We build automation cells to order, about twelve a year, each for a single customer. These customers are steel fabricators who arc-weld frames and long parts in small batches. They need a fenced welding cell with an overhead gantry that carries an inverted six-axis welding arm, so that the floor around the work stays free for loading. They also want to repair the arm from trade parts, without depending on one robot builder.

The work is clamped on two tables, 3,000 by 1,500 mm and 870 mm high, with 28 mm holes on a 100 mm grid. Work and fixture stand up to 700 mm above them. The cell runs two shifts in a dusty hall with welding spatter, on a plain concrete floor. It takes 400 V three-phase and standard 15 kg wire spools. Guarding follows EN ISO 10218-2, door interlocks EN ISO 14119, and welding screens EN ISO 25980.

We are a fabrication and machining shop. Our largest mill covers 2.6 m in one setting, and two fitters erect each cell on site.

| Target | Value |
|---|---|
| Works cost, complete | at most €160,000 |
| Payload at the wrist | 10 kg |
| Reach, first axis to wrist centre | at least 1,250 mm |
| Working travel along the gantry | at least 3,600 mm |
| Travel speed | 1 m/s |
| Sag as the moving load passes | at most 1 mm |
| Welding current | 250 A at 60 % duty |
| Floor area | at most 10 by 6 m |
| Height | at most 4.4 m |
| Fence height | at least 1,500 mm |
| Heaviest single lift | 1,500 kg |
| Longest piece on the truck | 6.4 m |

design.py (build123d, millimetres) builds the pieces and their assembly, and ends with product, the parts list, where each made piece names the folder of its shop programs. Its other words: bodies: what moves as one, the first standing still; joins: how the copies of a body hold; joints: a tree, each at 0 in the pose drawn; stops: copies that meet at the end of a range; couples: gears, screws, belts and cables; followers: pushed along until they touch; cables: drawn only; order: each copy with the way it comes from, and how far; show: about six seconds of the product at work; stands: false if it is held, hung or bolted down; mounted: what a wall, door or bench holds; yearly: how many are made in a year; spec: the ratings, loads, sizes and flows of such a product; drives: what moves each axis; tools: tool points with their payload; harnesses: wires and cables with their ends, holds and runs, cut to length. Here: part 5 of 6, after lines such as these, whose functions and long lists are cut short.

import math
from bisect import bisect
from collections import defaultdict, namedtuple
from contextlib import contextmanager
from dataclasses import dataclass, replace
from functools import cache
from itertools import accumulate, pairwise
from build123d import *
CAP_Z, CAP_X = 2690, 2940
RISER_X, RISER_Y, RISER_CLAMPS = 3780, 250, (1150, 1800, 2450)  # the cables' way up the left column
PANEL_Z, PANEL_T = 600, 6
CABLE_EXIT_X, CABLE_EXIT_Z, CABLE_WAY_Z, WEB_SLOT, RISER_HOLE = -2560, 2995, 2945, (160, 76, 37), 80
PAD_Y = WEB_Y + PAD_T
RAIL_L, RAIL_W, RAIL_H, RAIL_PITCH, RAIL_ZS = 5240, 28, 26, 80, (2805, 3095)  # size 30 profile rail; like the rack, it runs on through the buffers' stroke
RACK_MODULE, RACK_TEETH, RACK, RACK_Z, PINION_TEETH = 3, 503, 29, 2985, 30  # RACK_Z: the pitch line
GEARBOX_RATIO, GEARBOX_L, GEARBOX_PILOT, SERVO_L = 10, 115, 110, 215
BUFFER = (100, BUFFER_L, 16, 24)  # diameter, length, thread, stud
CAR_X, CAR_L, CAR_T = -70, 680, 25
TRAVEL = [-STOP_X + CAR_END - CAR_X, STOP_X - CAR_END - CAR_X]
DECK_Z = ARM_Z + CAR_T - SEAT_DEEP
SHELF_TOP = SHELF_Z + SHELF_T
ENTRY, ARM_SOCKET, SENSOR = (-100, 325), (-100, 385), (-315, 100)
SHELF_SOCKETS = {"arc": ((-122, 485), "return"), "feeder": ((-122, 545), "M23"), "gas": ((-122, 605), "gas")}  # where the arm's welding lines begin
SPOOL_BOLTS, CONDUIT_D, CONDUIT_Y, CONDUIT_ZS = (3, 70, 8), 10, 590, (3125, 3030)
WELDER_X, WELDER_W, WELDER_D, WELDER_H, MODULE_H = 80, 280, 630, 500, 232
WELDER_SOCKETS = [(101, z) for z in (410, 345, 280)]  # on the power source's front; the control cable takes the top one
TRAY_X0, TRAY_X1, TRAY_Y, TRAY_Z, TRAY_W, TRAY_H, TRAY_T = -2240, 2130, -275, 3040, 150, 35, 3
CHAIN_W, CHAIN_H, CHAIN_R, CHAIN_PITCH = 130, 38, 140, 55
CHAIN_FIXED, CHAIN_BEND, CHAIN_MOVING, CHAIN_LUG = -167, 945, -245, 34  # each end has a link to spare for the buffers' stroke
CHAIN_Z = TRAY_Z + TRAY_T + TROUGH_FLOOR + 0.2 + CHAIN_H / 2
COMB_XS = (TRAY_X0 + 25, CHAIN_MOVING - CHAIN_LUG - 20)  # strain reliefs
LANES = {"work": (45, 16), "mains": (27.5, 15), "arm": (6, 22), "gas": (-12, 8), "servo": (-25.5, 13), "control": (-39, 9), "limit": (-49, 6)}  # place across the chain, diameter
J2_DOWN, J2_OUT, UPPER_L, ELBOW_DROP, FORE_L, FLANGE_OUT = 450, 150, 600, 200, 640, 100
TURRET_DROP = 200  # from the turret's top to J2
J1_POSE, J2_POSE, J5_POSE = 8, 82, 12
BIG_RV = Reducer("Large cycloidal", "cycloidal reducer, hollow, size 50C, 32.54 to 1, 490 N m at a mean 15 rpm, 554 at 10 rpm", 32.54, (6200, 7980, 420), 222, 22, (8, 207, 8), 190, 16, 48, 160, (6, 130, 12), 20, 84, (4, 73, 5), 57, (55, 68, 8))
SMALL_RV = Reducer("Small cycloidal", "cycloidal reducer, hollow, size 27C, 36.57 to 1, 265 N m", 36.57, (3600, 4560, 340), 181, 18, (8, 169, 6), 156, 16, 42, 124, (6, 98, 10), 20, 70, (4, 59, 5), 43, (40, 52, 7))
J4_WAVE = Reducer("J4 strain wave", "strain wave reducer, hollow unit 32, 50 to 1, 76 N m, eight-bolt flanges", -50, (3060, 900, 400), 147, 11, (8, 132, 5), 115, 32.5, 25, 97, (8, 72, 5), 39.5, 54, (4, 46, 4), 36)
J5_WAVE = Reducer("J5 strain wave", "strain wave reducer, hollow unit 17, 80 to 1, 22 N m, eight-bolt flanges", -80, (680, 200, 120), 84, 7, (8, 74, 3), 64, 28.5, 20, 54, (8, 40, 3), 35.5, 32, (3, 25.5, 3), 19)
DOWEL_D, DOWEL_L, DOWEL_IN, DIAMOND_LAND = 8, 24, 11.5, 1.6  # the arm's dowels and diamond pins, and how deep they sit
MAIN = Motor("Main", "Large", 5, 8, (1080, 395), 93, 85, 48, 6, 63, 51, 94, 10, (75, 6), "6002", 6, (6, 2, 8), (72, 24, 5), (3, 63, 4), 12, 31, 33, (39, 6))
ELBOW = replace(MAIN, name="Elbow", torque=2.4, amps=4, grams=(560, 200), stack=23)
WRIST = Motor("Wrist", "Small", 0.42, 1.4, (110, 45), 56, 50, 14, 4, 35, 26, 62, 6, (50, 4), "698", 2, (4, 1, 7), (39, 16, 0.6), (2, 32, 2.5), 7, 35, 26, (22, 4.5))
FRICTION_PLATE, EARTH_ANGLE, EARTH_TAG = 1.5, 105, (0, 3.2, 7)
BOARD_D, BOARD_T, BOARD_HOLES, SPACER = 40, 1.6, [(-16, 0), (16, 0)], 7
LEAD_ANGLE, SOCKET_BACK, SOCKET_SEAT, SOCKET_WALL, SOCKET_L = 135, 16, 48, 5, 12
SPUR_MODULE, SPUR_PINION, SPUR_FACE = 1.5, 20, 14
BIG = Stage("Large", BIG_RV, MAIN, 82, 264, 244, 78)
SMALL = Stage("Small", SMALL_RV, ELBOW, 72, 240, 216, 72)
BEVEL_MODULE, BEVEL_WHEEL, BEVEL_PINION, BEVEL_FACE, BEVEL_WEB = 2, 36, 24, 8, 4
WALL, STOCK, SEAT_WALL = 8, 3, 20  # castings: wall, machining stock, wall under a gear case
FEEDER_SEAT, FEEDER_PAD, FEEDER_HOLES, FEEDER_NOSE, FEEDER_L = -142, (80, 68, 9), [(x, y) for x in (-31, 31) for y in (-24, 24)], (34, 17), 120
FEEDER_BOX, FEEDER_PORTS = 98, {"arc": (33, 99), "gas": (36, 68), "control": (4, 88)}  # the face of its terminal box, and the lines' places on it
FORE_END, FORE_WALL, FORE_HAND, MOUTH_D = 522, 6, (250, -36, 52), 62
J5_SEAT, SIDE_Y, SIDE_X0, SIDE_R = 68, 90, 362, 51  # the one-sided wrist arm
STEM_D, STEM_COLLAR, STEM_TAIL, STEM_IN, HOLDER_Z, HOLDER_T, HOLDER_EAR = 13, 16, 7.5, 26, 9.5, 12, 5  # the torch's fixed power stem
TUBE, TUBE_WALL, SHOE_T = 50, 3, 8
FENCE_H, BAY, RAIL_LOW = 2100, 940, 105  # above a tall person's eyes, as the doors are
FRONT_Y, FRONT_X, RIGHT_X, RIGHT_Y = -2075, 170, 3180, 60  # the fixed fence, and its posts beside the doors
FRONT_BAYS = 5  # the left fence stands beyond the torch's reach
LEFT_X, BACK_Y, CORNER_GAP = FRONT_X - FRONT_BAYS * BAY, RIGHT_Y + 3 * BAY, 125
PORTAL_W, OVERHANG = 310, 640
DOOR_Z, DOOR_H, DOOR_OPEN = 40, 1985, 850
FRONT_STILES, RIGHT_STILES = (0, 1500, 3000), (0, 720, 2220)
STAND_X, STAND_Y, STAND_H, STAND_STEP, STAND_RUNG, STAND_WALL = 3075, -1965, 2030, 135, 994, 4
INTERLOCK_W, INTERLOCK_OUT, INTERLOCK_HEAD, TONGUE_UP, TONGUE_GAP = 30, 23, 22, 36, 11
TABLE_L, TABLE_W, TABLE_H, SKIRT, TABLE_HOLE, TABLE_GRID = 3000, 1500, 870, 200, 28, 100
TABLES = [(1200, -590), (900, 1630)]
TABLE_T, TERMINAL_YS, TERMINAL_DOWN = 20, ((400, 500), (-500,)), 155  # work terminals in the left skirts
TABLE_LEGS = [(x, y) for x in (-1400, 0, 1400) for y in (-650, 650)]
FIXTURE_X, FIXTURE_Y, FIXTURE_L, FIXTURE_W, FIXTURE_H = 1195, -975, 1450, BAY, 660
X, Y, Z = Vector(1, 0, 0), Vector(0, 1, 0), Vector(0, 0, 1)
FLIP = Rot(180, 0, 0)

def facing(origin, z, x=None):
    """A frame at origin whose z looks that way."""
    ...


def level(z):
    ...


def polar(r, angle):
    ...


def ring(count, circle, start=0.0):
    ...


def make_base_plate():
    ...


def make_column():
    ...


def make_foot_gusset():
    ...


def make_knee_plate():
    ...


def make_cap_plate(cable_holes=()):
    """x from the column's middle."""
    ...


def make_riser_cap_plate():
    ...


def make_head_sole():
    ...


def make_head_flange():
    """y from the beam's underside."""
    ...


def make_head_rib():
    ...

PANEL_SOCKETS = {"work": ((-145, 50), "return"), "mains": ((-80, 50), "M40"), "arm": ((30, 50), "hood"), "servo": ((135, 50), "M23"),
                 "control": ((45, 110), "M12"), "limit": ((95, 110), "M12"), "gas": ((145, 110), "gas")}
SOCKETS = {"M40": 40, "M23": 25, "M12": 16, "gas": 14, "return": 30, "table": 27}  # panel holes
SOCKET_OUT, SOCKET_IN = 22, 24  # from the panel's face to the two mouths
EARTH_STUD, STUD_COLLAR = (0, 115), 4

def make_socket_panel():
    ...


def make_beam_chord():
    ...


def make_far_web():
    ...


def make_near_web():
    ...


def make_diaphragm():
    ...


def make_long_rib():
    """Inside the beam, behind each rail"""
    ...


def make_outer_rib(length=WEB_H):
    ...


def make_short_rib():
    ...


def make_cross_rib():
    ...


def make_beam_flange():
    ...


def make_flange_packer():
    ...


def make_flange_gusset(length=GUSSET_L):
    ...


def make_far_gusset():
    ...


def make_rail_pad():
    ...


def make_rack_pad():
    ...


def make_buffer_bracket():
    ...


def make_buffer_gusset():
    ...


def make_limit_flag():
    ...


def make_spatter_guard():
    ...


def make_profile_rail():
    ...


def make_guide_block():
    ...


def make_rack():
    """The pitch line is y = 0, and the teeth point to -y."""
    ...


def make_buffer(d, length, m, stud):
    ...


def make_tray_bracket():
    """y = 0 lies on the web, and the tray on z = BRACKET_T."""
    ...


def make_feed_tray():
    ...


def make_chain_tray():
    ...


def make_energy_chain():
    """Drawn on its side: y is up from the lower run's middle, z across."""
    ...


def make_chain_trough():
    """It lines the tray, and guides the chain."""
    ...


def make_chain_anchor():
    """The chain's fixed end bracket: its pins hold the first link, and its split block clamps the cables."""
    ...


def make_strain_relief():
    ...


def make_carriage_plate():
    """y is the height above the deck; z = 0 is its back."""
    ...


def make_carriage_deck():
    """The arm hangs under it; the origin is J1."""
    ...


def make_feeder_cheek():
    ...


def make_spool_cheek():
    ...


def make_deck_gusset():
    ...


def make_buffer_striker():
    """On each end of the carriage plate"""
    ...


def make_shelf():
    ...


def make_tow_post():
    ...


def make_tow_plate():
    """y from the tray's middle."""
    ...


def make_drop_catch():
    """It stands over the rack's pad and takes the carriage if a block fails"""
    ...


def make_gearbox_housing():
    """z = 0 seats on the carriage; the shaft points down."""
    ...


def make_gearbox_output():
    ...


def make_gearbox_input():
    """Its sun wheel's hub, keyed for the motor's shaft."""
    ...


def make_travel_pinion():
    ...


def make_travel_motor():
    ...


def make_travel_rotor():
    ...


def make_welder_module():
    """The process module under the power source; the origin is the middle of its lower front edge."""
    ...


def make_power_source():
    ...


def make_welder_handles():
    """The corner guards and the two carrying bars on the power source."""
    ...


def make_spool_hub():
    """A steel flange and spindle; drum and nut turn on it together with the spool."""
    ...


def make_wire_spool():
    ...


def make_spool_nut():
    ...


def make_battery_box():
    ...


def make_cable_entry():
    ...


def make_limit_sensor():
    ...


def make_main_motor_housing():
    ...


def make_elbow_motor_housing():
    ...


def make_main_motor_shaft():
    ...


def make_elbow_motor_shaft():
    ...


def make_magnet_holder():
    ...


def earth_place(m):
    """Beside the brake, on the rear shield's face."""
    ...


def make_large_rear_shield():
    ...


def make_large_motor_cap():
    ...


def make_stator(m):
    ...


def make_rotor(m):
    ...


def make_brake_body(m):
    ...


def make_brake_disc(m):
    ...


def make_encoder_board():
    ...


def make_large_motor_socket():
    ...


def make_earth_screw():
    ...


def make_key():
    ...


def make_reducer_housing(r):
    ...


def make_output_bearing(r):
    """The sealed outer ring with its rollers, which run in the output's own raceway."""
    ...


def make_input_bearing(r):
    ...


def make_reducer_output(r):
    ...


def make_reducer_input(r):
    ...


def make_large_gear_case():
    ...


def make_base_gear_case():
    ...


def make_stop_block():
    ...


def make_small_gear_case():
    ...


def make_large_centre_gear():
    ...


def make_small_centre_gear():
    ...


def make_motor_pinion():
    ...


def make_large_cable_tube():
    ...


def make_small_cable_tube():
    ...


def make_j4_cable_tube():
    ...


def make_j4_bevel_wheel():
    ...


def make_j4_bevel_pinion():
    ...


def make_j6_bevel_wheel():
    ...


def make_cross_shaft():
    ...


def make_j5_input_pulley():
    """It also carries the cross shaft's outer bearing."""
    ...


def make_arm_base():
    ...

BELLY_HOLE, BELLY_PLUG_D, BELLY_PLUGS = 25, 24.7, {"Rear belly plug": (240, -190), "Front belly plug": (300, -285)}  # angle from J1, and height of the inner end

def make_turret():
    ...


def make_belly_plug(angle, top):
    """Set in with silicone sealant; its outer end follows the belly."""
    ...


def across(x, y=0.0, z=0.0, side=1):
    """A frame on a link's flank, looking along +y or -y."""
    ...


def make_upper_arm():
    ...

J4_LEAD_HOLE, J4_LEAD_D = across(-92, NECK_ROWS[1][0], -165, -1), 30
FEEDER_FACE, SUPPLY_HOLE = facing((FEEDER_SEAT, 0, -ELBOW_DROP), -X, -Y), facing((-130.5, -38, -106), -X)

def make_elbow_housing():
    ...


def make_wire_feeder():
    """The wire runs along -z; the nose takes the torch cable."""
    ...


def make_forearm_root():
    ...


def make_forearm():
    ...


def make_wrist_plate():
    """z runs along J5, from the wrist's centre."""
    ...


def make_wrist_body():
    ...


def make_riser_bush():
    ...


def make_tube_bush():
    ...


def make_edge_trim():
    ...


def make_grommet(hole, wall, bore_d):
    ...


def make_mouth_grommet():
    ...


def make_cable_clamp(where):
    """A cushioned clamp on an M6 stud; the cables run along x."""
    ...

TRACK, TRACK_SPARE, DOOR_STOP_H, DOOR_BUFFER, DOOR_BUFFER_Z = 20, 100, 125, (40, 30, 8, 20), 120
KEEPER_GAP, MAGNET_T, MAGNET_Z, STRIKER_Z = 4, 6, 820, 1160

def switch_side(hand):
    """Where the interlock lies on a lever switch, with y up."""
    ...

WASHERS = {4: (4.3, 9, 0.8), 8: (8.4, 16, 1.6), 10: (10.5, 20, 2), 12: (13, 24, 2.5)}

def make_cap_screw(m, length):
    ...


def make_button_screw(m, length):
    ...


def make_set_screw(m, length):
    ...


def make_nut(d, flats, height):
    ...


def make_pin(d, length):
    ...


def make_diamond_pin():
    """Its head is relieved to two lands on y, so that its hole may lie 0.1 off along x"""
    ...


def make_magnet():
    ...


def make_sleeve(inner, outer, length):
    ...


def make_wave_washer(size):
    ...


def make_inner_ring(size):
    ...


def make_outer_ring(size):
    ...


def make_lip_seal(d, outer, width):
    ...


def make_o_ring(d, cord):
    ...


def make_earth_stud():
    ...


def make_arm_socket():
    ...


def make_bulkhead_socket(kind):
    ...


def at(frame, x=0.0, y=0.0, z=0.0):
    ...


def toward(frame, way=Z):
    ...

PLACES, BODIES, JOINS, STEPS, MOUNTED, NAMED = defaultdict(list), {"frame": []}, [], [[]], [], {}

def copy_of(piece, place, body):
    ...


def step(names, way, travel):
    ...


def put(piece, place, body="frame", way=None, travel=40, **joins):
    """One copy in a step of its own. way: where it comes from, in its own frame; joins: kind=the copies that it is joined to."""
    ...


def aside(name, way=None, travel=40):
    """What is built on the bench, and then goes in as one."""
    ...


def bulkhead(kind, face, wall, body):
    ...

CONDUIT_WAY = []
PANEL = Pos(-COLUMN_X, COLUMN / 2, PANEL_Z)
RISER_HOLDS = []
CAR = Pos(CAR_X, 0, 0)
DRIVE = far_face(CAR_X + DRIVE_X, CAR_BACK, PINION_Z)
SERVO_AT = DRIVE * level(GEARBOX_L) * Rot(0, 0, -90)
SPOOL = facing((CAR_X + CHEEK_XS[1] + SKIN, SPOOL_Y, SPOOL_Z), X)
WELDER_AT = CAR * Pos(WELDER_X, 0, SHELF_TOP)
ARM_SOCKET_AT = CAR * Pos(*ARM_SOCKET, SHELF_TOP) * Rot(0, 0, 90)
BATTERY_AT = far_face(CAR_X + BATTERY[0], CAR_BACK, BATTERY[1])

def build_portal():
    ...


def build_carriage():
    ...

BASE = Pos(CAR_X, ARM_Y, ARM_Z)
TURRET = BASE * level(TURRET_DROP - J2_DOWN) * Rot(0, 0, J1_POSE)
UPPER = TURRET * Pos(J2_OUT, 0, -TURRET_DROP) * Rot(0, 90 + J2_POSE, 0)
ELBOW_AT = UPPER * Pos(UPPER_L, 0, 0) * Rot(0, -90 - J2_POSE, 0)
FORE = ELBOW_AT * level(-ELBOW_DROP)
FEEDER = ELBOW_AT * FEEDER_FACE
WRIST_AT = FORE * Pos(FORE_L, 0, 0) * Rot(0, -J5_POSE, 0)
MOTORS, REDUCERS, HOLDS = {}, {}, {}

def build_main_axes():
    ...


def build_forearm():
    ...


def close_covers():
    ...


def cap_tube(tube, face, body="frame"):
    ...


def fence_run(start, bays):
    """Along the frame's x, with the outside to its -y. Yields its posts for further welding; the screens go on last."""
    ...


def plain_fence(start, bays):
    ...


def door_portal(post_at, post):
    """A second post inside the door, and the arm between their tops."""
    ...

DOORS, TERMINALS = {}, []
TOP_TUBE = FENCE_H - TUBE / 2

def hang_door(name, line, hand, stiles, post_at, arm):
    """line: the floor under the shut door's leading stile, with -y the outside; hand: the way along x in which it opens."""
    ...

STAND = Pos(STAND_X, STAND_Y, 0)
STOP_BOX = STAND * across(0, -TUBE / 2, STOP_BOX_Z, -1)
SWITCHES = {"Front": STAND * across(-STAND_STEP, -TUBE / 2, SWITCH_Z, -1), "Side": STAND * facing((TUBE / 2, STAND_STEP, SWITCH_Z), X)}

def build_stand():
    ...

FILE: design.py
def build_cell():
    for k, spot in enumerate(TABLES):
        with aside(f"table {k + 1}", Z):
            put("Welding table", Pos(*spot, TABLE_H))
            MOUNTED.extend(put("Table leg", Pos(*spot) * Pos(*leg), way=-Z) for leg in TABLE_LEGS)  # they only stand on the floor
        for y in TERMINAL_YS[k]:
            face = Pos(*spot, TABLE_H) * facing((-TABLE_L / 2, y, -TERMINAL_DOWN), -X)
            TERMINALS.append((bulkhead("table", face, TABLE_T, "frame"), face * level(SOCKET_OUT)))
    with aside("fixture", Z):
        spots = [Vector(FIXTURE_X - u * FIXTURE_L, FIXTURE_Y + v * FIXTURE_W, TABLE_H) for u, v in ((0, 0), (1, 0), (1, 1), (0, 1))]
        step(legs := [copy_of("Fixture leg", Pos(spot), "frame") for spot in spots], None, 0)
        for k in range(4):
            way = (spots[k] - spots[k - 1]).normalized()
            for z in (130, 270, FIXTURE_H - TUBE / 2):
                put("Fixture rail" if k % 2 else "Fence rail", facing(spots[k - 1] + way * (TUBE / 2) + Z * z, way), way=X, travel=60, weld=[legs[k - 1], legs[k]])
    JOINS.extend([leg, "Welding table-1", "rests"] for leg in legs)
    left = plain_fence(Pos(LEFT_X, BACK_Y - CORNER_GAP) * Rot(0, 0, -90), 5)
    front, right = Pos(FRONT_X, FRONT_Y), Pos(RIGHT_X, RIGHT_Y) * Rot(0, 0, 90)
    with fence_run(Pos(LEFT_X, FRONT_Y), FRONT_BAYS) as posts:
        _, front_arm = door_portal(front, posts[-1])
        hang_door("Front", STAND * Pos(-STAND_STEP - TUBE - MAGNET_T, -KEEPER_GAP), -1, FRONT_STILES, front, front_arm)
    with fence_run(right, 3) as posts:
        inner, side_arm = door_portal(right, posts[0])
        roots = [right * facing((-TUBE / 2, y, TOP_TUBE), -X) for y in (0, PORTAL_W)]
        arms = [cap_tube(put("Portal overhang", root, way=Z, weld=post), root * level(OVERHANG)) for root, post in zip(roots, (posts[0], inner))]
        arm = put("Portal arm", right * facing((-OVERHANG, TUBE / 2, TOP_TUBE), Y), way=-Y, travel=60, weld=arms)
        hang_door("Side", STAND * Pos(KEEPER_GAP, STAND_STEP + TUBE + MAGNET_T) * Rot(0, 0, 90), 1, RIGHT_STILES, right, side_arm)
        put("Door guide", right * Pos(-OVERHANG, RIGHT_X - STAND_X - KEEPER_GAP, FENCE_H - TUBE), way=-X, travel=60, weld=arm)
    back = plain_fence(Pos(RIGHT_X - CORNER_GAP, BACK_Y) * Rot(0, 0, 180), FRONT_BAYS + 3)
    for x, y, out, post in ((LEFT_X - TUBE / 2, FRONT_Y + 65, -X, left[-1]), (LEFT_X + TUBE / 2, BACK_Y - 60, X, left[0]), (RIGHT_X - CORNER_GAP / 2, BACK_Y + TUBE / 2, Y, back[0])):
        put("Corner strip", facing((x, y, (FENCE_H + RAIL_LOW) / 2), out, Z), way=X, weld=post)
    build_stand()


build_portal()
build_carriage()
build_main_axes()
build_forearm()
close_covers()
build_cell()


# ---------------------------------------------------------------- wiring
# The controller stands in a cabinet of its own, and its cables end at the socket panel on the left column.
#   200 V three-phase from seven servo amplifiers: travel 10 A by the servo cable; J1 and J2 8 A, J3 and J4 4 A, J5 and J6 1.4 A by the arm cable
#   24 V 4 A from the brake outputs, and 5 V 0.5 A with an RS-485 pair for each encoder: by the same two cables
#   3.6 V from the battery box, fused at 0.5 A, by a pair of its own to each arm motor: keeps the turn counters with the arm cable unplugged too
#   400 V three-phase 22 A from the cell's isolator, its 25 A fuses and two safety contactors in series: welder, by the mains cable, whose earth core also bonds the portal
#   Ethernet (arc on and off, schedule, arc established, faults) and a two-channel 24 V weld enable: controller to welder, by the control cable
#   42 V 5 A from the welder: feeder and gas valve, by the feeder socket on the shelf and through the arm
#   the arc, 250 A at 60 % duty: electrode lead, arc socket, six cores through the arm, feeder, torch cable, torch, work, tables, work lead, return cable, process module
#   24 V two-channel safety inputs: stop button, each door's tongue interlock (forced open as the door opens) with its lever switch (made by the shut door), and the travel limit.
#     Each drops the weld enable, the welder's contactors and the amplifiers' contactors, and sets the brakes; only the reset button outside the doors brings them back
#   24 V input: the torch's breakaway switch, by the torch cable and the arm cable
HARNESSES = []
DIN_COLOURS = ("white", "brown", "green", "yellow", "grey", "pink", "blue", "red")
MOTOR_NETS = {"U": "black", "V": "brown", "W": "grey", "PE": "green-yellow", "BK+": "orange", "BK-": "violet", "+5V": "red", "GND": "blue", "SD+": "white", "SD-": "green", "VBAT": "pink", "BAT-": "yellow"}
ARC_AMPS, ARC_CORES = round(250 * math.sqrt(0.6)), 6  # r.m.s.; cores of 10 mm2 side by side, which bear the joints' twist
CORE_PINS = ring(ARC_CORES, 13)
WELDING_CABLE = {"kind": "70 mm2 welding cable, flex", "d": 16, "amps": ARC_AMPS}  # H01N2-D, 355 A without end in free air
# The back of a motor's socket: phases and earth stand apart from the signals, and each joint is sleeved
SOCKET_PINS = {"Large": [polar(5.5, a) for a in (15, 65, 115, 165)] + [(x, y) for y in (-2.8, -5) for x in (-3.3, -1.1, 1.1, 3.3)], "Small": [(3 * k - 7.5, y) for y in (1.5, -1.5) for k in range(6)]}


def end(copy, by, frame, out=Z, **more):
    return {"on": copy, "by": by, "at": at(frame), "out": toward(frame, out), **more}


def way(frame, *points):
    return [at(frame, *point) for point in points]


def pins(frame, spots):
    return {str(k + 1): at(frame, *spot) for k, spot in enumerate(spots)}


def arc_end(copy, by, frame, spots=CORE_PINS):
    return end(copy, by, frame, pins=pins(frame, spots))


def arc_cores(start, finish):
    return [["ARC", f"{start}.{k + 1}", f"{finish}.{k + 1}", "10 mm2 PTFE black", round(ARC_AMPS / ARC_CORES, 1)] for k in range(ARC_CORES)]


def loads(m):
    return dict(zip(MOTOR_NETS, [m.amps] * 3 + [0] + [0.5 if m.frame == "Large" else 0.25] * 2 + [0.06, 0.06, 0.02, 0.02, 0.01, 0.01]))


def wire_motor(axis, f):
    """Windings, brake and encoder, to the back of the motor's socket."""
    m, large = f.motor, f.motor.frame == "Large"
    lead, coil = polar(m.lead[0], LEAD_ANGLE), polar(m.brake[0] / 2 - 3, 215)
    back = f.mouth * level(-SOCKET_L - 8 if large else -8) * FLIP
    sizes = ["AWG18" if large else "AWG26"] * 4 + ["AWG26" if large else "AWG28"] * 2 + ["AWG28"] * 6
    sources = [f"{name}.{k + 1}" for name, count in (("stator", 3), ("earth", 1), ("brake", 2), ("encoder", 6)) for k in range(count)]
    lengths = MOTOR_LEADS[m.frame]
    HARNESSES.append({
        "name": f"{axis} motor leads", "after": f.board,
        "ends": {"stator": end(f.stator, "solder", f.place * Pos(*lead, m.shield_z - 2), after=f.stator, pitch=1.9 if large else 1.4), "brake": end(f.brake, "solder", f.place * Pos(*coil, m.brake_z + m.brake[1])),
                 "earth": end(f.earth, "solder", f.place * level(m.brake_z) * earth_place(m) * Pos(*EARTH_TAG), after=f.earth),
                 "encoder": {"board": f.board, "ref": "J1"}, "socket": end(f.socket, "solder", back, pins=pins(back, SOCKET_PINS[m.frame]), fitted_in_place=True)},
        "runs": [["stator", lengths[0], *way(f.place, (*lead, m.brake_z), (*lead, m.board_z)), "socket"], ["brake", lengths[1], "socket"], ["encoder", lengths[2], "socket"], ["earth", lengths[3], "socket"]],
        "wires": [["GND>BAT-" if net == "BAT-" else net, source, f"socket.{k + 1}", f"{size} PTFE {MOTOR_NETS[net]}", loads(m)[net]] for k, (net, source, size) in enumerate(zip(MOTOR_NETS, sources, sizes))]})


def wire_arm():
    """Single cores and a screened encoder cable to each motor, and current, gas and control to the feeder; they lie loose between the clamps, to twist in the hollow joints."""
    ends = {axis: end(f.socket, "M17 12" if f.motor.frame == "Large" else "Micro-Fit 2x6", f.mouth, row=toward(f.mouth, Y if axis == "J3" else X), keyed=f"coded for {axis}") for axis, f in MOTORS.items()}
    ends["J3"]["exit"], ends["J4"]["exit"] = toward(ELBOW_AT, -X), toward(ELBOW_AT, Y)
    for axis in ("J1", "J2", "J3"):  # plugged before the drive goes into its casting
        ends[axis]["after"] = f"@{axis} motor"
    under = {line: CAR * Pos(*spot, SHELF_TOP - SOCKET_IN) * FLIP for line, (spot, _) in SHELF_SOCKETS.items()}
    port = {line: FEEDER * Pos(*spot, FEEDER_BOX) * FLIP for line, spot in FEEDER_PORTS.items()}
    ends.update({"socket": end(NAMED["arm socket"], "heavy-duty 72", ARM_SOCKET_AT * level(-SOCKET_IN), -Z, row=list(Y), amps=10, after=NAMED["arm socket"]),
                 "battery": end("Battery box-1", "spring", BATTERY_AT * Pos(0, 32, 20), Y, row=list(X), pitch=2.5),
                 "arc socket": arc_end(NAMED["arc socket"], "screw", under["arc"]), "feeder arc": arc_end("Wire feeder-1", "screw", port["arc"]),
                 "gas socket": end(NAMED["gas socket"], "fitting", under["gas"]), "feeder gas": end("Wire feeder-1", "fitting", port["gas"]),
                 "feeder socket": end(NAMED["feeder socket"], "solder", under["feeder"], pins=pins(under["feeder"], ring(10, 14))),
                 "feeder": end("Wire feeder-1", "spring", port["control"], pins=pins(port["control"], SOCKET_PINS["Small"]))})
    wires = arc_cores("arc socket", "feeder arc")
    wires += [[f"FEED{sign}", f"feeder socket.{k + 1}", f"feeder.{k + 1}", f"AWG20 PTFE {colour}", 5] for k, (sign, colour) in enumerate((("+", "red"), ("-", "blue")))]
    wires += [[f"BREAKAWAY {k}", f"socket.{60 + k}", f"feeder.{10 + k}", "AWG26 PTFE white", 0.02] for k in (1, 2)]
    signals = (("VALVE+", 0.2), ("VALVE-", 0.2), ("FEED 15V", 0.05), ("FEED 0V", 0.05), ("FEED A", 0.01), ("FEED B", 0.01), ("ARC SENSE", 0.01), ("INCH", 0.01))
    cables = [{"kind": "black PU hose for shielding gas", "d": 6, "from": "gas socket", "to": "feeder gas"},
              {"kind": "8x0.14 screened twisted-pair robot cable", "d": 5.4, "from": "feeder socket", "to": "feeder", "cores": [[net, str(k + 3), str(k + 3), DIN_COLOURS[k], amps] for k, (net, amps) in enumerate(signals)]}]
    for n, (axis, f) in enumerate(MOTORS.items()):
        power, amps, nets = {MAIN: "AWG16", ELBOW: "AWG20", WRIST: "AWG24"}[f.motor], loads(f.motor), list(enumerate(MOTOR_NETS.items(), 1))
        wires += [[f"{axis} {net}", f"socket.{10 * n + k}", f"{axis}.{k}", f"{power if k < 5 else 'AWG26'} PTFE {colour}", amps[net]] for k, (net, colour) in nets[:6]]
        cables.append({"kind": "4x0.14 screened twisted-pair robot cable", "d": 4.4, "from": "socket", "to": axis, "cores": [[f"{axis} {net}", str(10 * n + k), str(k), colour, amps[net]] for k, (net, colour) in nets[6:10]]})
        wires += [[net, f"battery.{2 * n + k - 10}", f"{axis}.{k}", f"AWG26 PTFE {colour}", amps[net]] for k, (net, colour) in nets[10:]]
    HARNESSES.append({
        "name": "Arm", "after": "J6 belt-1", "ends": ends, "cables": cables, "wires": wires,
        "holds": {"entry": {"by": "Cable entry-1", "at": at(CAR, *ENTRY, DECK_Z + 9), "along": list(Z)}, **HOLDS,
                  "shelf lines": {"at": at(CAR, -122, 508, 3000), "along": [0, 0.5, 0.87]}, "feeder lines": {"at": at(ELBOW_AT * SUPPLY_HOLE, z=15), "along": toward(ELBOW_AT * SUPPLY_HOLE)}},
        "runs": [{"via": ["socket", 425, "entry"], "cover": "ties"}, {"via": ["battery", 385, *way(CAR, (60, 295, 2860), (-70, 315, 2810)), "entry"], "cover": "braid"},
                 ["arc socket", 175, "shelf lines"], ["feeder socket", 175, "shelf lines"], ["gas socket", 205, "shelf lines"], {"via": ["shelf lines", 385, "entry"], "cover": "ties"},
                 {"via": ["entry", 555, *way(BASE, (-106, 60, -40), (-112, 0, -85), (-85, -75, -75), (0, -120, -50), (75, -100, -30), (105, -45, -20)), "J1"], "cover": "braid"},
                 ["entry", 672, *way(BASE, (-94, 66, -25), (-55, 30, -62), (-6, 2, -108), (0, 0, -200)), *way(TURRET, (0, 0, -20), (-5, -30, -95), (5, -75, -170), (40, -87, -228)), "turret"],
                 {"via": ["turret", 313, *way(TURRET, (125, -100, -258), (148, -135, -280)), "J2"], "cover": "braid"},
                 ["turret", 515, *way(TURRET, (135, -62, -215), (J2_OUT, -10, -TURRET_DROP)), *way(UPPER, (-5, 60, 0), (25, 112, 0), (100, 122, 0)), "upper arm"],
                 ["upper arm", 555, *way(UPPER, (500, 135, 0), (578, 128, 0), (UPPER_L + 4, 80, 0)), *way(ELBOW_AT, (0, 5, 0), (-28, -38, -8)), "elbow"],
                 ["elbow", 150, *way(ELBOW_AT, (-72, -62, -62), (-68, -98, -52), (-45, -116, -36)), "J3"],
                 {"via": ["elbow", 298, *way(ELBOW_AT, (-76, -46, -100), (-84, -36, -145), (-92, -60, -165), (-78, -115, -150)), "J4"], "cover": "braid"},
                 ["elbow", 125, *way(ELBOW_AT, (-92, -40, -86), (-126, -38, -106)), "feeder lines"],
                 ["feeder lines", 100, "feeder arc"], ["feeder lines", 105, "feeder gas"], ["feeder lines", 105, "feeder"],
                 ["elbow", 515, *way(ELBOW_AT, (-82, -28, -115), (-98, -18, -160), (-76, -10, -186), (-40, -7, -194), (110, -8, -196)), "forearm"],
                 ["forearm", 190, *way(FORE, (350, -28, 8), (398, -32, 5)), "J6"], {"via": ["forearm", 252, *way(FORE, (350, -22, 16), (415, -26, 20), (465, -32, 8)), "J5"], "cover": "ties"}]})


def wire_torch():
    """The torch cable runs straight from the feeder's nose through J4 to the fixed stem, so that J6 doesn't twist it. Its cores lie round the hose, and the gas flows round the liner."""
    spots = CORE_PINS + ring(2, 19, 90)
    HARNESSES.append({
        "name": "Torch cable", "after": "J6 belt-1",
        "ends": {"feeder": arc_end("Wire feeder-1", "screw", FEEDER * level(-FEEDER_NOSE[1]) * FLIP, spots), "torch": arc_end("Torch stem-1", "solder", PLACES["Torch stem"][0] * level(STEM_TAIL) * FLIP, spots)},
        "wires": arc_cores("feeder", "torch") + [[f"BREAKAWAY {k}", f"feeder.{ARC_CORES + k}", f"torch.{ARC_CORES + k}", "AWG26 PTFE black", 0.02] for k in (1, 2)],
        "cables": [{"kind": "black PTFE hose for shielding gas, with the wire's liner inside", "d": 7, "from": "feeder", "to": "torch"}],
        "runs": [["feeder", 855, *way(FORE, (-40, 3, -3), (110, 3, -3), (250, 0, -8), (380, -16, -18), (470, -14, -16), (FORE_END, -6, -4), (560, -38, -6), (595, -32, -6)), "torch"]]})


def lane(relief, name):
    return {"by": f"Strain relief-{relief}", "at": at(PLACES["Strain relief"][relief - 1], 0, LANES[name][0], CHAIN_H / 2), "along": toward(PLACES["Strain relief"][relief - 1], X)}

def wire_gantry():
    """From the socket panel up the column, through head and beam, and by the energy chain to the carriage."""
    stud = lambda copy, x, y, z, out: end(copy, "ring M10", WELDER_AT * Pos(x, y, z), out, row=list(-Y))
    shelf = lambda line, by: end(NAMED[f"{line} socket"], by, CAR * Pos(*SHELF_SOCKETS[line][0], SHELF_TOP + SOCKET_OUT), row=list(X))
    rear = lambda z: end("Power source-1", "screw", WELDER_AT * Pos(-80, WELDER_D - 10, MODULE_H + z), Y)
    cores = lambda *wires: [[net, str(k + 1), str(k + 1), colour, amps] for k, (net, colour, amps) in enumerate(wires)]
    phases = lambda names, amps: [*[(net, colour, amps) for net, colour in zip(names, ("brown", "black", "grey"))], ("PE", "green-yellow", 0)]
    signals = [(f"travel {net}", f"{MOTOR_NETS[net]} 0.25 mm2", 0.8 if "BK" in net else 0.1) for net in list(MOTOR_NETS)[4:10]]
    control = zip(("TX+", "TX-", "RX+", "RX-", "ENABLE 1+", "ENABLE 1-", "ENABLE 2+", "ENABLE 2-"), DIN_COLOURS, [0.02] * 4 + [0.1] * 4)
    lines = {  # plug at the panel, lengths to the riser and to the tray, cable, its end on the carriage, and its way there
        "work": ("screw", 585, 275, {"kind": "70 mm2 welding return chain cable", "amps": ARC_AMPS}, stud("Welder module-1", 65, -8, 75, -X), [690, *way(CAR, (-305, -190, 3345), (-260, -80, 3340), (-80, -30, 3280))]),
        "mains": ("M40 4", 475, 275, {"kind": "4x6 chain cable", "cores": cores(*phases(("L1", "L2", "L3"), 22))}, rear(60),
                  [613, *way(CAR, (-325, -170, 3345), (-265, 40, 3280)), "mains shelf", 875, *way(CAR, (-229, 560, 3260), (-130, 740, 3400), (-10, 720, 3475))]),
        "arm": ("heavy-duty 72", 480, 280, {"kind": "hybrid chain cable", "amps": MAIN.amps}, end(NAMED["arm socket"], "heavy-duty 72", ARM_SOCKET_AT * level(SOCKET_OUT), row=list(Y), amps=10),
                [967, *way(CAR, (-355, -170, 3365), (-260, 20, 3390), (-135, 240, 3450), (-100, 375, 3390))]),
        "gas": ("fitting", 540, 284, {"kind": "black PU hose"}, shelf("gas", "fitting"),
                [663, *way(CAR, (-380, -170, 3342), (-305, 40, 3280)), "gas shelf", 585, *way(CAR, (-262, 420, 3250), (-205, 575, 3335), (-135, 605, 3300))]),
        "servo": ("M23 10", 480, 290, {"kind": "10x1.5 screened hybrid servo chain cable", "cores": cores(*phases(("travel U", "travel V", "travel W"), 10), *signals)},
                  end("Travel motor-1", "M23 10", SERVO_AT * Pos(-72, 0, SERVO_L - 60), -X, row=list(X), exit=list(Y)),
                  [705, *way(CAR, (-400, -170, 3335), (-325, 20, 3255), (-290, 110, 3220)), "servo shelf", 995, *way(CAR, (-275, 560, 3205), (-150, 745, 3140), (50, 700, 3070))]),
        "control": ("M12 8", 505, 288, {"kind": "8x0.25 grey screened twisted-pair hybrid chain cable", "cores": cores(*control)}, end("Power source-1", "M12 8", WELDER_AT * across(0, 0, MODULE_H, -1) * Pos(*WELDER_SOCKETS[0]), row=list(X), exit=list(-Z)),
                    [1205, *way(CAR, (-400, -225, 3375), (-315, -135, 3395), (20, -70, 3410), (160, -40, 3560))]),
        "limit": ("M12 4", 490, 288, {"kind": "4x0.34 chain cable", "cores": cores(("+24V", "brown", 0.1), ("LIMIT 2", "white", 0.02), ("0V", "blue", 0.1), ("LIMIT 1", "black", 0.02))},
                  end("Limit sensor-1", "M12 4", CAR * Pos(*SENSOR, SHELF_TOP + 42)), [655, *way(CAR, (-420, -200, 3345), (-345, 50, 3350))])}
    ends, holds, cables = {}, {"fan": {"at": [CABLE_EXIT_X + 90, -220, 3002], "along": [0.9, -0.4, 0.1]}, **{f"riser {k + 1}": hold for k, hold in enumerate(RISER_HOLDS)}}, []
    through_head = [[-RISER_X - 10, RISER_Y, CAP_Z - 30], [-3735, 245, 2790], [-3560, 170, 2850], [-3000, 20, CABLE_WAY_Z], [-2780, -30, 2965], [CABLE_EXIT_X, -164, CABLE_EXIT_Z]]
    runs = [{"via": ["riser 1", 656, "riser 2", 656, "riser 3", 1795, *through_head, "fan"], "cover": "ties"}]
    in_chain = round(2 * CHAIN_BEND - sum(COMB_XS) + math.pi * CHAIN_R)  # one run from the tray's comb, through the anchor's clamp
    for name, (plug, to_riser, to_tray, cable, target, onward) in lines.items():
        mouth = PANEL * Pos(*PANEL_SOCKETS[name][0], PANEL_T + SOCKET_OUT)
        ends[f"{name} panel"], ends[name] = end(NAMED[name], plug, mouth, row=list(X), **({"amps": 10} if name == "arm" else {})), target
        holds.update({f"{name} {where}": lane(k + 1, name) for k, where in enumerate(("tray", "tow", "shelf")) if k < 2 or f"{name} shelf" in onward})
        bend = [CHAIN_BEND + CHAIN_R, TRAY_Y + LANES[name][0], CHAIN_Z + CHAIN_R]
        runs += [[f"{name} panel", to_riser, "riser 1"], ["fan", to_tray, f"{name} tray"], {"via": [f"{name} tray", in_chain, bend, f"{name} tow"], "chain": True, "in": "Energy chain-1"}, [f"{name} tow", *onward, name]]
        cables.append({**cable, "d": LANES[name][1], "from": f"{name} panel", "to": name})
    HARNESSES.append({"name": "Gantry", "after": "J6 belt-1", "ends": ends, "holds": holds, "runs": runs, "cables": cables})
    (mains_x, mains_y), top = PANEL_SOCKETS["mains"][0], PANEL * level(PANEL_T)
    HARNESSES.append({
        "name": "Earth bond", "after": "J6 belt-1", "runs": [["socket", 100, *way(top, (mains_x + 12, 105, 12)), "stud"]], "wires": [["PE", "socket.1", "stud.1", "6 mm2 flex green-yellow"]],
        "ends": {"socket": end(NAMED["mains"], "screw", top * Pos(mains_x, mains_y + 20, 12), Y), "stud": end("Earth stud-1", "ring M6", top * Pos(*EARTH_STUD, STUD_COLLAR), -X, row=list(Z))}})
    for name, cable, a, b, length, points in (
            ("Electrode lead", WELDING_CABLE, stud("Power source-1", -60, -6, MODULE_H + 65, -X), shelf("arc", "screw"), 800, [(-100, 30, 3480), (-165, 360, 3450), (-125, 480, 3320)]),
            ("Module link", WELDING_CABLE, stud("Power source-1", 60, -6, MODULE_H + 65, X), stud("Welder module-1", 65, -8, 160, X), 230, [(225, -18, 3415)]),
            ("Feeder control", {"kind": "feeder control cable", "d": 8, "amps": 5}, rear(20), shelf("feeder", "M23 10"), 400, [(-40, 690, 3435), (-110, 650, 3430), (-122, 560, 3370)])):
        HARNESSES.append({"name": name, "after": "J6 belt-1", "ends": {"a": a, "b": b}, "runs": [["a", length, *way(CAR, *points), "b"]], "cables": [{**cable, "from": "a", "to": "b"}]})


def wire_tables():
    """The welding current's way back: from table to table, and over the floor to the socket panel."""
    first, second, third = (end(name, "screw", mouth) for name, mouth in TERMINALS)
    panel = end(NAMED["work"], "screw", PANEL * Pos(*PANEL_SOCKETS["work"][0], PANEL_T - SOCKET_IN), -Z)
    for name, a, b, length, points in (
            ("Work lead", panel, first, 4845, [[-3975, 300, 280], [-3850, 430, 40], [-3500, 450, 9], [-2650, 400, 9], [-1200, -120, 9], [-720, -140, 40], [-540, -140, 520]]),
            ("Table link", second, third, 2435, [[-540, -10, 520], [-680, 220, 40], [-740, 500, 9], [-800, 800, 40], [-830, 1050, 520]])):
        HARNESSES.append({"name": name, "ends": {"a": a, "b": b}, "runs": [["a", length, *points, "b"]], "cables": [{**WELDING_CABLE, "from": "a", "to": "b"}]})


def wire_stand():
    """Stop station and door switches, down the duct and over the floor to the controller."""
    breaks, makes = ("11", "12", "21", "22"), ("13", "14", "23", "24")
    ends, contacts = {"Stop": end("Stop box-1", "screw", STOP_BOX * Pos(42, 0, 28), X)}, {"Stop": breaks + makes[:2]}
    for k, ((name, place), hand) in enumerate(zip(SWITCHES.items(), (-1, 1))):
        ends[f"{name} lever"], contacts[f"{name} lever"] = end(f"Door switch-{k + 1}", "screw", place * Pos(0, -72, 22), -Y), makes
        ends[f"{name} tongue"], contacts[f"{name} tongue"] = end(f"Door interlock-{k + 1}", "screw", place * switch_side(hand) * Pos(0, -72, INTERLOCK_W / 2), -Y), breaks
    cables = [{"kind": f"{len(nets)}x0.34 grey cable", "d": 5 if len(nets) == 4 else 6, "from": name, "to": "floor",
               "cores": [[f"{name} {net}", str(k + 1), str(first + k + 1), DIN_COLOURS[k], 0.02] for k, net in enumerate(nets)]}
              for first, (name, nets) in zip(accumulate(map(len, contacts.values()), initial=0), contacts.items())]
    front, side = way(STAND, (-10, -62, 925), (42, -40, 962), (42, -16, 965), (42, 4, 935)), way(STAND, (44, 65, 935), (42, 16, 940), (42, -4, 910))
    HARNESSES.append({
        "name": "Safety circuit", "ends": {**ends, "floor": {"by": "open", "at": at(STAND, 42, -260, 8), "out": list(Y)}}, "cables": cables, "holds": {"join": {"at": at(STAND, 42, 0, 860), "along": list(Z)}},
        "runs": [["Stop", 740, *way(STAND, (85, -50, 1425), (78, -22, 1470), (44, 0, 1445), (42, 0, 1380)), "join"],
                 ["Front lever", 400, at(STAND, -115, -50, 915), *front, "join"], ["Front tongue", 440, at(STAND, -150, -52, 905), *front, "join"],
                 ["Side lever", 275, at(STAND, 48, 115, 915), *side, "join"], ["Side tongue", 330, at(STAND, 48, 150, 905), *side, "join"],
                 {"via": ["join", 1085, *way(STAND, (42, 0, 70), (42, -50, 18)), "floor"], "in": "Cable duct-1"}]})


MOTOR_LEADS = {"Large": (135, 100, 70, 105), "Small": (106, 76, 60, 85)}  # cut lengths from stator, brake, encoder and earth screw
for axis, fitted in MOTORS.items():
    wire_motor(axis, fitted)
wire_arm()
wire_torch()
wire_gantry()
wire_tables()
wire_stand()
# The feeder pulls the wire off the spool through a conduit outside the arm, which hangs in wide free loops
WIRE_CONDUIT = {"d": CONDUIT_D, "finish": "black plastic", "through": [
    ["carriage", at(SPOOL, 0, 140, 63), list(Y)], CONDUIT_WAY[0], ["carriage", at(CAR, 10, 900, 3150), list(-X)], ["carriage", at(CAR, -243, 710, 3145), [0, -1, -0.2]], CONDUIT_WAY[1],
    ["carriage", at(BASE, -370, 470, 40), list(-Z)], ["carriage", at(BASE, -160, 310, -105), [0.8, -0.6, 0]], CONDUIT_WAY[2],
    ["upper arm", at(UPPER, 330, 205, -45), toward(UPPER, X)], ["elbow", at(FEEDER, -107, 104, FEEDER_L + 190), toward(FEEDER, (1, -1, 0))], ["elbow", at(FEEDER, z=FEEDER_L), toward(FEEDER, -Z)]]}


# ---------------------------------------------------------------- motion
def hinge(name, on, moves, place, limits=None):
    return {"name": name, "type": "hinge", "on": on, "moves": moves, "at": at(place), "axis": toward(place), **({"range": limits} if limits else {})}


# J2 moves at a mean 10 rpm at most; its motor gives 5 N m x 133.4 x 0.85 = 567 N m without end.
AXES = {"J1": ([J1_POSE - 170, J1_POSE + 170], 490, 1200, 210), "J2": ([-160 - J2_POSE, 90 - J2_POSE], 550, 1200, 190), "J3": ([-8, 285], 250, 660, 210),
        "J4": ([-190, 190], 76, 216, 400), "J5": ([-140 - J5_POSE, 140 - J5_POSE], 22, 43, 400), "J6": ([-270, 270], 14, 34, 600)}
JOINTS = [{"name": "travel", "type": "slide", "on": "frame", "moves": "carriage", "at": [CAR_X, PAD_Y + RAIL_H / 2, sum(RAIL_ZS) / 2], "axis": list(X), "range": TRAVEL},
          hinge("travel pinion", "carriage", "travel pinion", DRIVE), hinge("travel rotor", "carriage", "travel rotor", SERVO_AT)]
STOPS = [{"joint": "travel", "at": end, "between": [f"Buffer striker-{k + 1}", f"Buffer-{k + 1}"]} for k, end in enumerate(TRAVEL)]
COUPLES = [{"follows": "travel pinion", "drive": "travel", "ratio": -math.degrees(2 / (RACK_MODULE * PINION_TEETH)), "between": ["Travel pinion-1", "Rack-1"]},
           {"follows": "travel rotor", "drive": "travel pinion", "ratio": GEARBOX_RATIO, "between": ["Gearbox input-1", "Gearbox output-1"], "unit": True}]
DRIVES = [{"joint": "travel", "by": ["Travel motor-1", "Travel motor rotor-1"], "rated": 1900, "peak": 4400, "speed": 1000, "brake": True}]
for axis, (limits, rated, peak, speed) in AXES.items():
    (r, seat, on, link, _, output, hollow), motor = REDUCERS[axis], MOTORS[axis]
    way = -1 if axis == "J3" else 1  # the elbow carries its own drive
    JOINTS += [hinge(axis, *(on, link)[::way], seat, limits), hinge(f"{axis} input", on, f"{axis} input", seat), hinge(f"{axis} rotor", motor.body, f"{axis} rotor", motor.place)]
    COUPLES.append({"follows": f"{axis} input", "drive": axis, "ratio": way * r.ratio, "between": [hollow, output], "unit": True})
    DRIVES.append({"joint": axis, "by": [motor.stator, motor.rotor], "rated": rated, "peak": peak, "speed": speed, "brake": True, **({"with": "J5"} if axis == "J6" else {})})
JOINTS.append(hinge("cross shaft", "wrist", "cross shaft", WRIST_AT * across(0, J5_SEAT)))
COUPLES += [{"follows": f"{axis} rotor", "drive": f"{axis} input", "ratio": s.teeth / SPUR_PINION, "between": NAMED[f"{axis} gears"]} for axis, s in (("J1", BIG), ("J2", BIG), ("J3", SMALL))]
COUPLES += [{"follows": "J4 rotor", "drive": "J4 input", "ratio": -BEVEL_WHEEL / BEVEL_PINION, "between": NAMED["J4 gears"]},
            {"follows": "J5 rotor", "drive": "J5 input", "between": NAMED["J5 pulleys"], "belt": "J5 belt-1"},
            {"follows": "cross shaft", "drive": "J6 input", "ratio": -BEVEL_PINION / BEVEL_WHEEL, "between": NAMED["J6 gears"]},
            {"follows": "J6 rotor", "drive": "cross shaft", "between": NAMED["J6 pulleys"], "belt": "J6 belt-1"}]
FOLLOWERS = []
for k, (door, (line, hand, stiles, buffer)) in enumerate(DOORS.items()):
    JOINTS.append({"name": door, "type": "slide", "on": "frame", "moves": door, "at": at(line, hand * 2 * DOOR_OPEN, 0, TRACK), "axis": toward(line, X * -hand), "range": [0, DOOR_OPEN]})
    STOPS += [{"joint": door, "at": 0, "between": [stiles[-1], buffer]}, {"joint": door, "at": DOOR_OPEN, "between": [stiles[0], f"Door magnet-{k + 1}"]}]
    JOINTS.append(hinge(f"{door} lever", "frame", f"{door} lever", PLACES["Door switch lever"][k] * facing((0, 0, 7), Z * hand), [0, 60]))
    FOLLOWERS.append({"joint": f"{door} lever", "between": [f"Door switch lever-{k + 1}", f"Door striker-{k + 1}"], "toward": -1})

SHOW = [{"move": dict.fromkeys(DOORS, DOOR_OPEN), "seconds": 0.6},
        {"move": {"travel": -1000, "J2": -155, "J3": 118, "J5": -115, "J6": 188}, "seconds": 1.3},
        {"move": {"travel": -110, "J1": 101, "J4": 7}, "seconds": 1.1},
        {"move": {"J2": -144, "J3": 118.5, "J5": -130.5}, "seconds": 0.4},
        {"move": {"travel": 1060}, "seconds": 1.8, "steady": True},
        {"move": {"J1": 84, "J3": 117.5, "J4": -10, "J5": -129.5, "J6": 168}, "seconds": 0.6},
        {"move": {"J2": -155, "J3": 105, "J4": -60, "J5": -80}, "seconds": 0.5}]


def copies(piece, shape):
    return [place * shape for place in PLACES[piece]]


if __name__ == "__main__":
    assembly = Compound(children=[
        *copies("Base plate", make_base_plate()),  # Base plate
        *copies("Column", make_column()),  # Column
        *copies("Cap plate", make_cap_plate()),  # Cap plate
        *copies("Knee plate", make_knee_plate()),  # Knee plate
        *copies("Foot gusset", make_foot_gusset()),  # Foot gusset
        *copies("Head sole", make_head_sole()),  # Head sole
        *copies("Head flange", make_head_flange()),  # Head flange
        *copies("Head rib", make_head_rib()),  # Head rib
        *copies("Screw M20x50", make_cap_screw(20, 50)),  # Screw M20x50
        *copies("Riser cap plate", make_riser_cap_plate()),  # Riser cap plate
        *copies("Socket panel", make_socket_panel()),  # Socket panel
        *copies("Beam chord", make_beam_chord()),  # Beam chord
        *copies("Far web", make_far_web()),  # Far web
        *copies("Long rib", make_long_rib()),  # Long rib
        *copies("Diaphragm", make_diaphragm()),  # Diaphragm
        *copies("Near web", make_near_web()),  # Near web
        *copies("Outer rib", make_outer_rib()),  # Outer rib
        *copies("Short rib", make_short_rib()),  # Short rib
        *copies("Cross rib", make_cross_rib()),  # Cross rib
        *copies("Rail pad", make_rail_pad()),  # Rail pad
        *copies("Rack pad", make_rack_pad()),  # Rack pad
        *copies("Beam flange", make_beam_flange()),  # Beam flange
        *copies("Flange gusset", make_flange_gusset()),  # Flange gusset
        *copies("Far gusset", make_far_gusset()),  # Far gusset
        *copies("Flange packer", make_flange_packer()),  # Flange packer
        *copies("Buffer bracket", make_buffer_bracket()),  # Buffer bracket
        *copies("Buffer gusset", make_buffer_gusset()),  # Buffer gusset
        *copies("Limit flag", make_limit_flag()),  # Limit flag
        *copies("Spatter guard", make_spatter_guard()),  # Spatter guard
        *copies("Dowel 16x50", make_pin(16, 50)),  # Dowel 16x50
        *copies("Profile rail", make_profile_rail()),  # Profile rail
        *copies("Screw M8x30", make_cap_screw(8, 30)),  # Screw M8x30
        *copies("Guide block", make_guide_block()),  # Guide block
        *copies("Rack", make_rack()),  # Rack
        *copies("Screw M8x35", make_cap_screw(8, 35)),  # Screw M8x35
        *copies("Buffer", make_buffer(*BUFFER)),  # Buffer
        *copies("Bulkhead return", make_bulkhead_socket("return")),  # Bulkhead return
        *copies("Bulkhead nut return", make_nut(SOCKETS["return"], SOCKETS["return"] + 6, 4)),  # Bulkhead nut return
        *copies("Bulkhead M40", make_bulkhead_socket("M40")),  # Bulkhead M40
        *copies("Bulkhead nut M40", make_nut(SOCKETS["M40"], SOCKETS["M40"] + 6, 4)),  # Bulkhead nut M40
        *copies("Arm socket", make_arm_socket()),  # Arm socket
        *copies("Screw M4x12", make_cap_screw(4, 12)),  # Screw M4x12
        *copies("Bulkhead M23", make_bulkhead_socket("M23")),  # Bulkhead M23
        *copies("Bulkhead nut M23", make_nut(SOCKETS["M23"], SOCKETS["M23"] + 6, 4)),  # Bulkhead nut M23
        *copies("Bulkhead M12", make_bulkhead_socket("M12")),  # Bulkhead M12
        *copies("Bulkhead nut M12", make_nut(SOCKETS["M12"], SOCKETS["M12"] + 6, 4)),  # Bulkhead nut M12
        *copies("Bulkhead gas", make_bulkhead_socket("gas")),  # Bulkhead gas
        *copies("Bulkhead nut gas", make_nut(SOCKETS["gas"], SOCKETS["gas"] + 6, 4)),  # Bulkhead nut gas
        *copies("Earth stud", make_earth_stud()),  # Earth stud
        *copies("Cable clamp supply", make_cable_clamp("supply")),  # Cable clamp supply
        *copies("Riser bush", make_riser_bush()),  # Riser bush
        *copies("Edge trim", make_edge_trim()),  # Edge trim
        *copies("Chain tray", make_chain_tray()),  # Chain tray
        *copies("Feed tray", make_feed_tray()),  # Feed tray
        *copies("Tray bracket", make_tray_bracket()),  # Tray bracket
        *copies("Screw M8x16", make_cap_screw(8, 16)),  # Screw M8x16
        *copies("Carriage plate", make_carriage_plate()),  # Carriage plate
        *copies("Carriage deck", make_carriage_deck()),  # Carriage deck
        *copies("Shelf", make_shelf()),  # Shelf
        *copies("Feeder cheek", make_feeder_cheek()),  # Feeder cheek
        *copies("Deck gusset", make_deck_gusset()),  # Deck gusset
        *copies("Spool cheek", make_spool_cheek()),  # Spool cheek
        *copies("Buffer striker", make_buffer_striker()),  # Buffer striker
        *copies("Tow post", make_tow_post()),  # Tow post
        *copies("Tow plate", make_tow_plate()),  # Tow plate
        *copies("Drop catch", make_drop_catch()),  # Drop catch
        *copies("Screw M10x40", make_cap_screw(10, 40)),  # Screw M10x40
        *copies("Gearbox housing", make_gearbox_housing()),  # Gearbox housing
        *copies("Gearbox output", make_gearbox_output()),  # Gearbox output
        *copies("Gearbox input", make_gearbox_input()),  # Gearbox input
        *copies("Travel pinion", make_travel_pinion()),  # Travel pinion
        *copies("Set screw M8x10", make_set_screw(8, 10)),  # Set screw M8x10
        *copies("Washer M8", make_sleeve(*WASHERS[8])),  # Washer M8
        *copies("Washer M10", make_sleeve(*WASHERS[10])),  # Washer M10
        *copies("Washer M12", make_sleeve(*WASHERS[12])),  # Washer M12
        *copies("Travel motor", make_travel_motor()),  # Travel motor
        *copies("Travel motor rotor", make_travel_rotor()),  # Travel motor rotor
        *copies("Screw M8x25", make_cap_screw(8, 25)),  # Screw M8x25
        *copies("Welder module", make_welder_module()),  # Welder module
        *copies("Power source", make_power_source()),  # Power source
        *copies("Welder handles", make_welder_handles()),  # Welder handles
        *copies("Limit sensor", make_limit_sensor()),  # Limit sensor
        *copies("Wire feeder", make_wire_feeder()),  # Wire feeder
        *copies("Spool hub", make_spool_hub()),  # Spool hub
        *copies("Wire spool", make_wire_spool()),  # Wire spool
        *copies("Spool nut", make_spool_nut()),  # Spool nut
        *copies("Cable clamp conduit", make_cable_clamp("conduit")),  # Cable clamp conduit
        *copies("Cable clamp eye", make_cable_clamp("eye")),  # Cable clamp eye
        *copies("Battery box", make_battery_box()),  # Battery box
        *copies("Cable entry", make_cable_entry()),  # Cable entry
        *copies("Screw M6x30", make_cap_screw(6, 30)),  # Screw M6x30
        *copies("Energy chain", make_energy_chain()),  # Energy chain
        *copies("Chain trough", make_chain_trough()),  # Chain trough
        *copies("Chain anchor", make_chain_anchor()),  # Chain anchor
        *copies("Screw M6x12", make_cap_screw(6, 12)),  # Screw M6x12
        *copies("Button screw M4x8", make_button_screw(4, 8)),  # Button screw M4x8
        *copies("Strain relief", make_strain_relief()),  # Strain relief
        *copies("Screw M6x50", make_cap_screw(6, 50)),  # Screw M6x50
        *copies("Nut M6", make_nut(6, 10, 5.2)),  # Nut M6
        *copies("Arm base", make_arm_base()),  # Arm base
        *copies("Dowel 8x24", make_pin(DOWEL_D, DOWEL_L)),  # Dowel 8x24
        *copies("Diamond pin", make_diamond_pin()),  # Diamond pin
        *copies("Base gear case", make_base_gear_case()),  # Base gear case
        *copies("Stop block", make_stop_block()),  # Stop block
        *copies("Screw M16x25", make_cap_screw(16, 25)),  # Screw M16x25
        *copies("Large cable tube", make_large_cable_tube()),  # Large cable tube
        *copies("Tube bush", make_tube_bush()),  # Tube bush
        *copies("Large cycloidal housing", make_reducer_housing(BIG_RV)),  # Large cycloidal housing
        *copies("Large cycloidal output", make_reducer_output(BIG_RV)),  # Large cycloidal output
        *copies("Large cycloidal input", make_reducer_input(BIG_RV)),  # Large cycloidal input
        *copies("Large cycloidal output bearing", make_output_bearing(BIG_RV)),  # Large cycloidal output bearing
        *copies("Large cycloidal input bearing", make_input_bearing(BIG_RV)),  # Large cycloidal input bearing
        *copies("O ring 187", make_o_ring(187, 2)),  # O ring 187
        *copies("Large centre gear", make_large_centre_gear()),  # Large centre gear
        *copies("Screw M5x14", make_cap_screw(5, 14)),  # Screw M5x14
        *copies("Screw M8x40", make_cap_screw(8, 40)),  # Screw M8x40
        *copies("Lip seal 55x68x8", make_lip_seal(55, 68, 8)),  # Lip seal 55x68x8
        *copies("Main motor housing", make_main_motor_housing()),  # Main motor housing
        *copies("Main motor stator", make_stator(MAIN)),  # Main motor stator
        *copies("Main motor shaft", make_main_motor_shaft()),  # Main motor shaft
        *copies("Main motor rotor", make_rotor(MAIN)),  # Main motor rotor
        *copies("Bearing 6002 inner", make_inner_ring("6002")),  # Bearing 6002 inner
        *copies("Bearing 6002 outer", make_outer_ring("6002")),  # Bearing 6002 outer
        *copies("Wave washer 6002", make_wave_washer("6002")),  # Wave washer 6002
        *copies("Large rear shield", make_large_rear_shield()),  # Large rear shield
        *copies("Earth screw", make_earth_screw()),  # Earth screw
        *copies("Lip seal 15x26x7", make_lip_seal(15, 26, 7)),  # Lip seal 15x26x7
        *copies("O ring 55", make_o_ring(55, 1.5)),  # O ring 55
        *copies("Key", make_key()),  # Key
        *copies("Large brake body", make_brake_body(MAIN)),  # Large brake body
        *copies("Large brake disc", make_brake_disc(MAIN)),  # Large brake disc
        *copies("Screw M4x25", make_cap_screw(4, 25)),  # Screw M4x25
        *copies("Encoder magnet", make_magnet()),  # Encoder magnet
        *copies("Magnet holder", make_magnet_holder()),  # Magnet holder
        *copies("Board spacer", make_sleeve(2.7, 5, SPACER)),  # Board spacer
        *copies("Encoder board", make_encoder_board()),  # Encoder board
        *copies("Screw M2.5x16", make_cap_screw(2.5, 16)),  # Screw M2.5x16
        *copies("Large motor cap", make_large_motor_cap()),  # Large motor cap
        *copies("Large motor socket", make_large_motor_socket()),  # Large motor socket
        *copies("Socket nut", make_nut(16, 19, 2.8)),  # Socket nut
        *copies("Button screw M3x6", make_button_screw(3, 6)),  # Button screw M3x6
        *copies("Motor pinion", make_motor_pinion()),  # Motor pinion
        *copies("Set screw M5x6", make_set_screw(5, 6)),  # Set screw M5x6
        *copies("Screw M6x18", make_cap_screw(6, 18)),  # Screw M6x18
        *copies("Bonded seal", make_sleeve(8.7, 14, 1)),  # Bonded seal
        *copies("Button screw M8x10", make_button_screw(8, 10)),  # Button screw M8x10
        *copies("Screw M8x65", make_cap_screw(8, 65)),  # Screw M8x65
        *copies("Screw M16x40", make_cap_screw(16, 40)),  # Screw M16x40
        *copies("Turret", make_turret()),  # Turret
        *copies("Rear belly plug", make_belly_plug(*BELLY_PLUGS["Rear belly plug"])),  # Rear belly plug
        *copies("Front belly plug", make_belly_plug(*BELLY_PLUGS["Front belly plug"])),  # Front belly plug
        *copies("Screw M12x45", make_cap_screw(12, 45)),  # Screw M12x45
        *copies("Large gear case", make_large_gear_case()),  # Large gear case
        *copies("Cable clamp turret", make_cable_clamp("turret")),  # Cable clamp turret
        *copies("Upper arm", make_upper_arm()),  # Upper arm
        *copies("Screw M12x40", make_cap_screw(12, 40)),  # Screw M12x40
        *copies("Cable clamp upper arm", make_cable_clamp("upper arm")),  # Cable clamp upper arm
        *copies("Elbow housing", make_elbow_housing()),  # Elbow housing
        *copies("Small gear case", make_small_gear_case()),  # Small gear case
        *copies("Small cable tube", make_small_cable_tube()),  # Small cable tube
        *copies("Small cycloidal housing", make_reducer_housing(SMALL_RV)),  # Small cycloidal housing
        *copies("Small cycloidal output", make_reducer_output(SMALL_RV)),  # Small cycloidal output
        *copies("Small cycloidal input", make_reducer_input(SMALL_RV)),  # Small cycloidal input
        *copies("Small cycloidal output bearing", make_output_bearing(SMALL_RV)),  # Small cycloidal output bearing
        *copies("Small cycloidal input bearing", make_input_bearing(SMALL_RV)),  # Small cycloidal input bearing
        *copies("O ring 153", make_o_ring(153, 2)),  # O ring 153
        *copies("Small centre gear", make_small_centre_gear()),  # Small centre gear
        *copies("Lip seal 40x52x7", make_lip_seal(40, 52, 7)),  # Lip seal 40x52x7
        *copies("Elbow motor housing", make_elbow_motor_housing()),  # Elbow motor housing
        *copies("Elbow motor stator", make_stator(ELBOW)),  # Elbow motor stator
        *copies("Elbow motor shaft", make_elbow_motor_shaft()),  # Elbow motor shaft
        *copies("Elbow motor rotor", make_rotor(ELBOW)),  # Elbow motor rotor
        *copies("Cable clamp elbow", make_cable_clamp("elbow")),  # Cable clamp elbow
        *copies("J4 cable tube", make_j4_cable_tube()),  # J4 cable tube
        *copies("J4 strain wave housing", make_reducer_housing(J4_WAVE)),  # J4 strain wave housing
        *copies("J4 strain wave output", make_reducer_output(J4_WAVE)),  # J4 strain wave output
        *copies("J4 strain wave input", make_reducer_input(J4_WAVE)),  # J4 strain wave input
        *copies("J4 strain wave output bearing", make_output_bearing(J4_WAVE)),  # J4 strain wave output bearing
        *copies("J4 strain wave input bearing", make_input_bearing(J4_WAVE)),  # J4 strain wave input bearing
        *copies("O ring 112", make_o_ring(112, 2)),  # O ring 112
        *copies("J4 bevel wheel", make_j4_bevel_wheel()),  # J4 bevel wheel
        *copies("Screw M5x20", make_cap_screw(5, 20)),  # Screw M5x20
        *copies("J4 bevel pinion", make_j4_bevel_pinion()),  # J4 bevel pinion
        *copies("Lead grommet", make_grommet(J4_LEAD_D, WALL, 12)),  # Lead grommet
        *copies("Supply grommet", make_grommet(J4_LEAD_D, WALL - 1.5, 22)),  # Supply grommet
        *copies("Screw M10x35", make_cap_screw(10, 35)),  # Screw M10x35
        *copies("Forearm root", make_forearm_root()),  # Forearm root
        *copies("Lip seal 32x42x7", make_lip_seal(32, 42, 7)),  # Lip seal 32x42x7
        *copies("Forearm", make_forearm()),  # Forearm
        *copies("Cable clamp forearm", make_cable_clamp("forearm")),  # Cable clamp forearm
        *copies("Mouth grommet", make_mouth_grommet()),  # Mouth grommet
        *copies("J5 strain wave housing", make_reducer_housing(J5_WAVE)),  # J5 strain wave housing
        *copies("J5 strain wave output", make_reducer_output(J5_WAVE)),  # J5 strain wave output
        *copies("J5 strain wave input", make_reducer_input(J5_WAVE)),  # J5 strain wave input
        *copies("J5 strain wave output bearing", make_output_bearing(J5_WAVE)),  # J5 strain wave output bearing
        *copies("J5 strain wave input bearing", make_input_bearing(J5_WAVE)),  # J5 strain wave input bearing
        *copies("Screw M3x16", make_cap_screw(3, 16)),  # Screw M3x16
        *copies("Wrist plate", make_wrist_plate()),  # Wrist plate
        *copies("Bearing 688 inner", make_inner_ring("688")),  # Bearing 688 inner
        *copies("Bearing 688 outer", make_outer_ring("688")),  # Bearing 688 outer
        *copies("Screw M3x12", make_cap_screw(3, 12)),  # Screw M3x12
        *copies("Cross shaft", make_cross_shaft()),  # Cross shaft
        *copies("J5 input pulley", make_j5_input_pulley()),  # J5 input pulley
        *copies("Wave washer 688", make_wave_washer("688")),  # Wave washer 688
        *copies("Screw M3x10", make_cap_screw(3, 10)),  # Screw M3x10
        *copies("J6 bevel wheel", make_j6_bevel_wheel()),  # J6 bevel wheel
        *copies("Set screw M3x6", make_set_screw(3, 6)),  # Set screw M3x6
        *copies("Set screw M3x5", make_set_screw(3, 5)),  # Set screw M3x5
        *copies("Wrist body", make_wrist_body()),  # Wrist body
        *copies("Screw M4x35", make_cap_screw(4, 35)),  # Screw M4x35
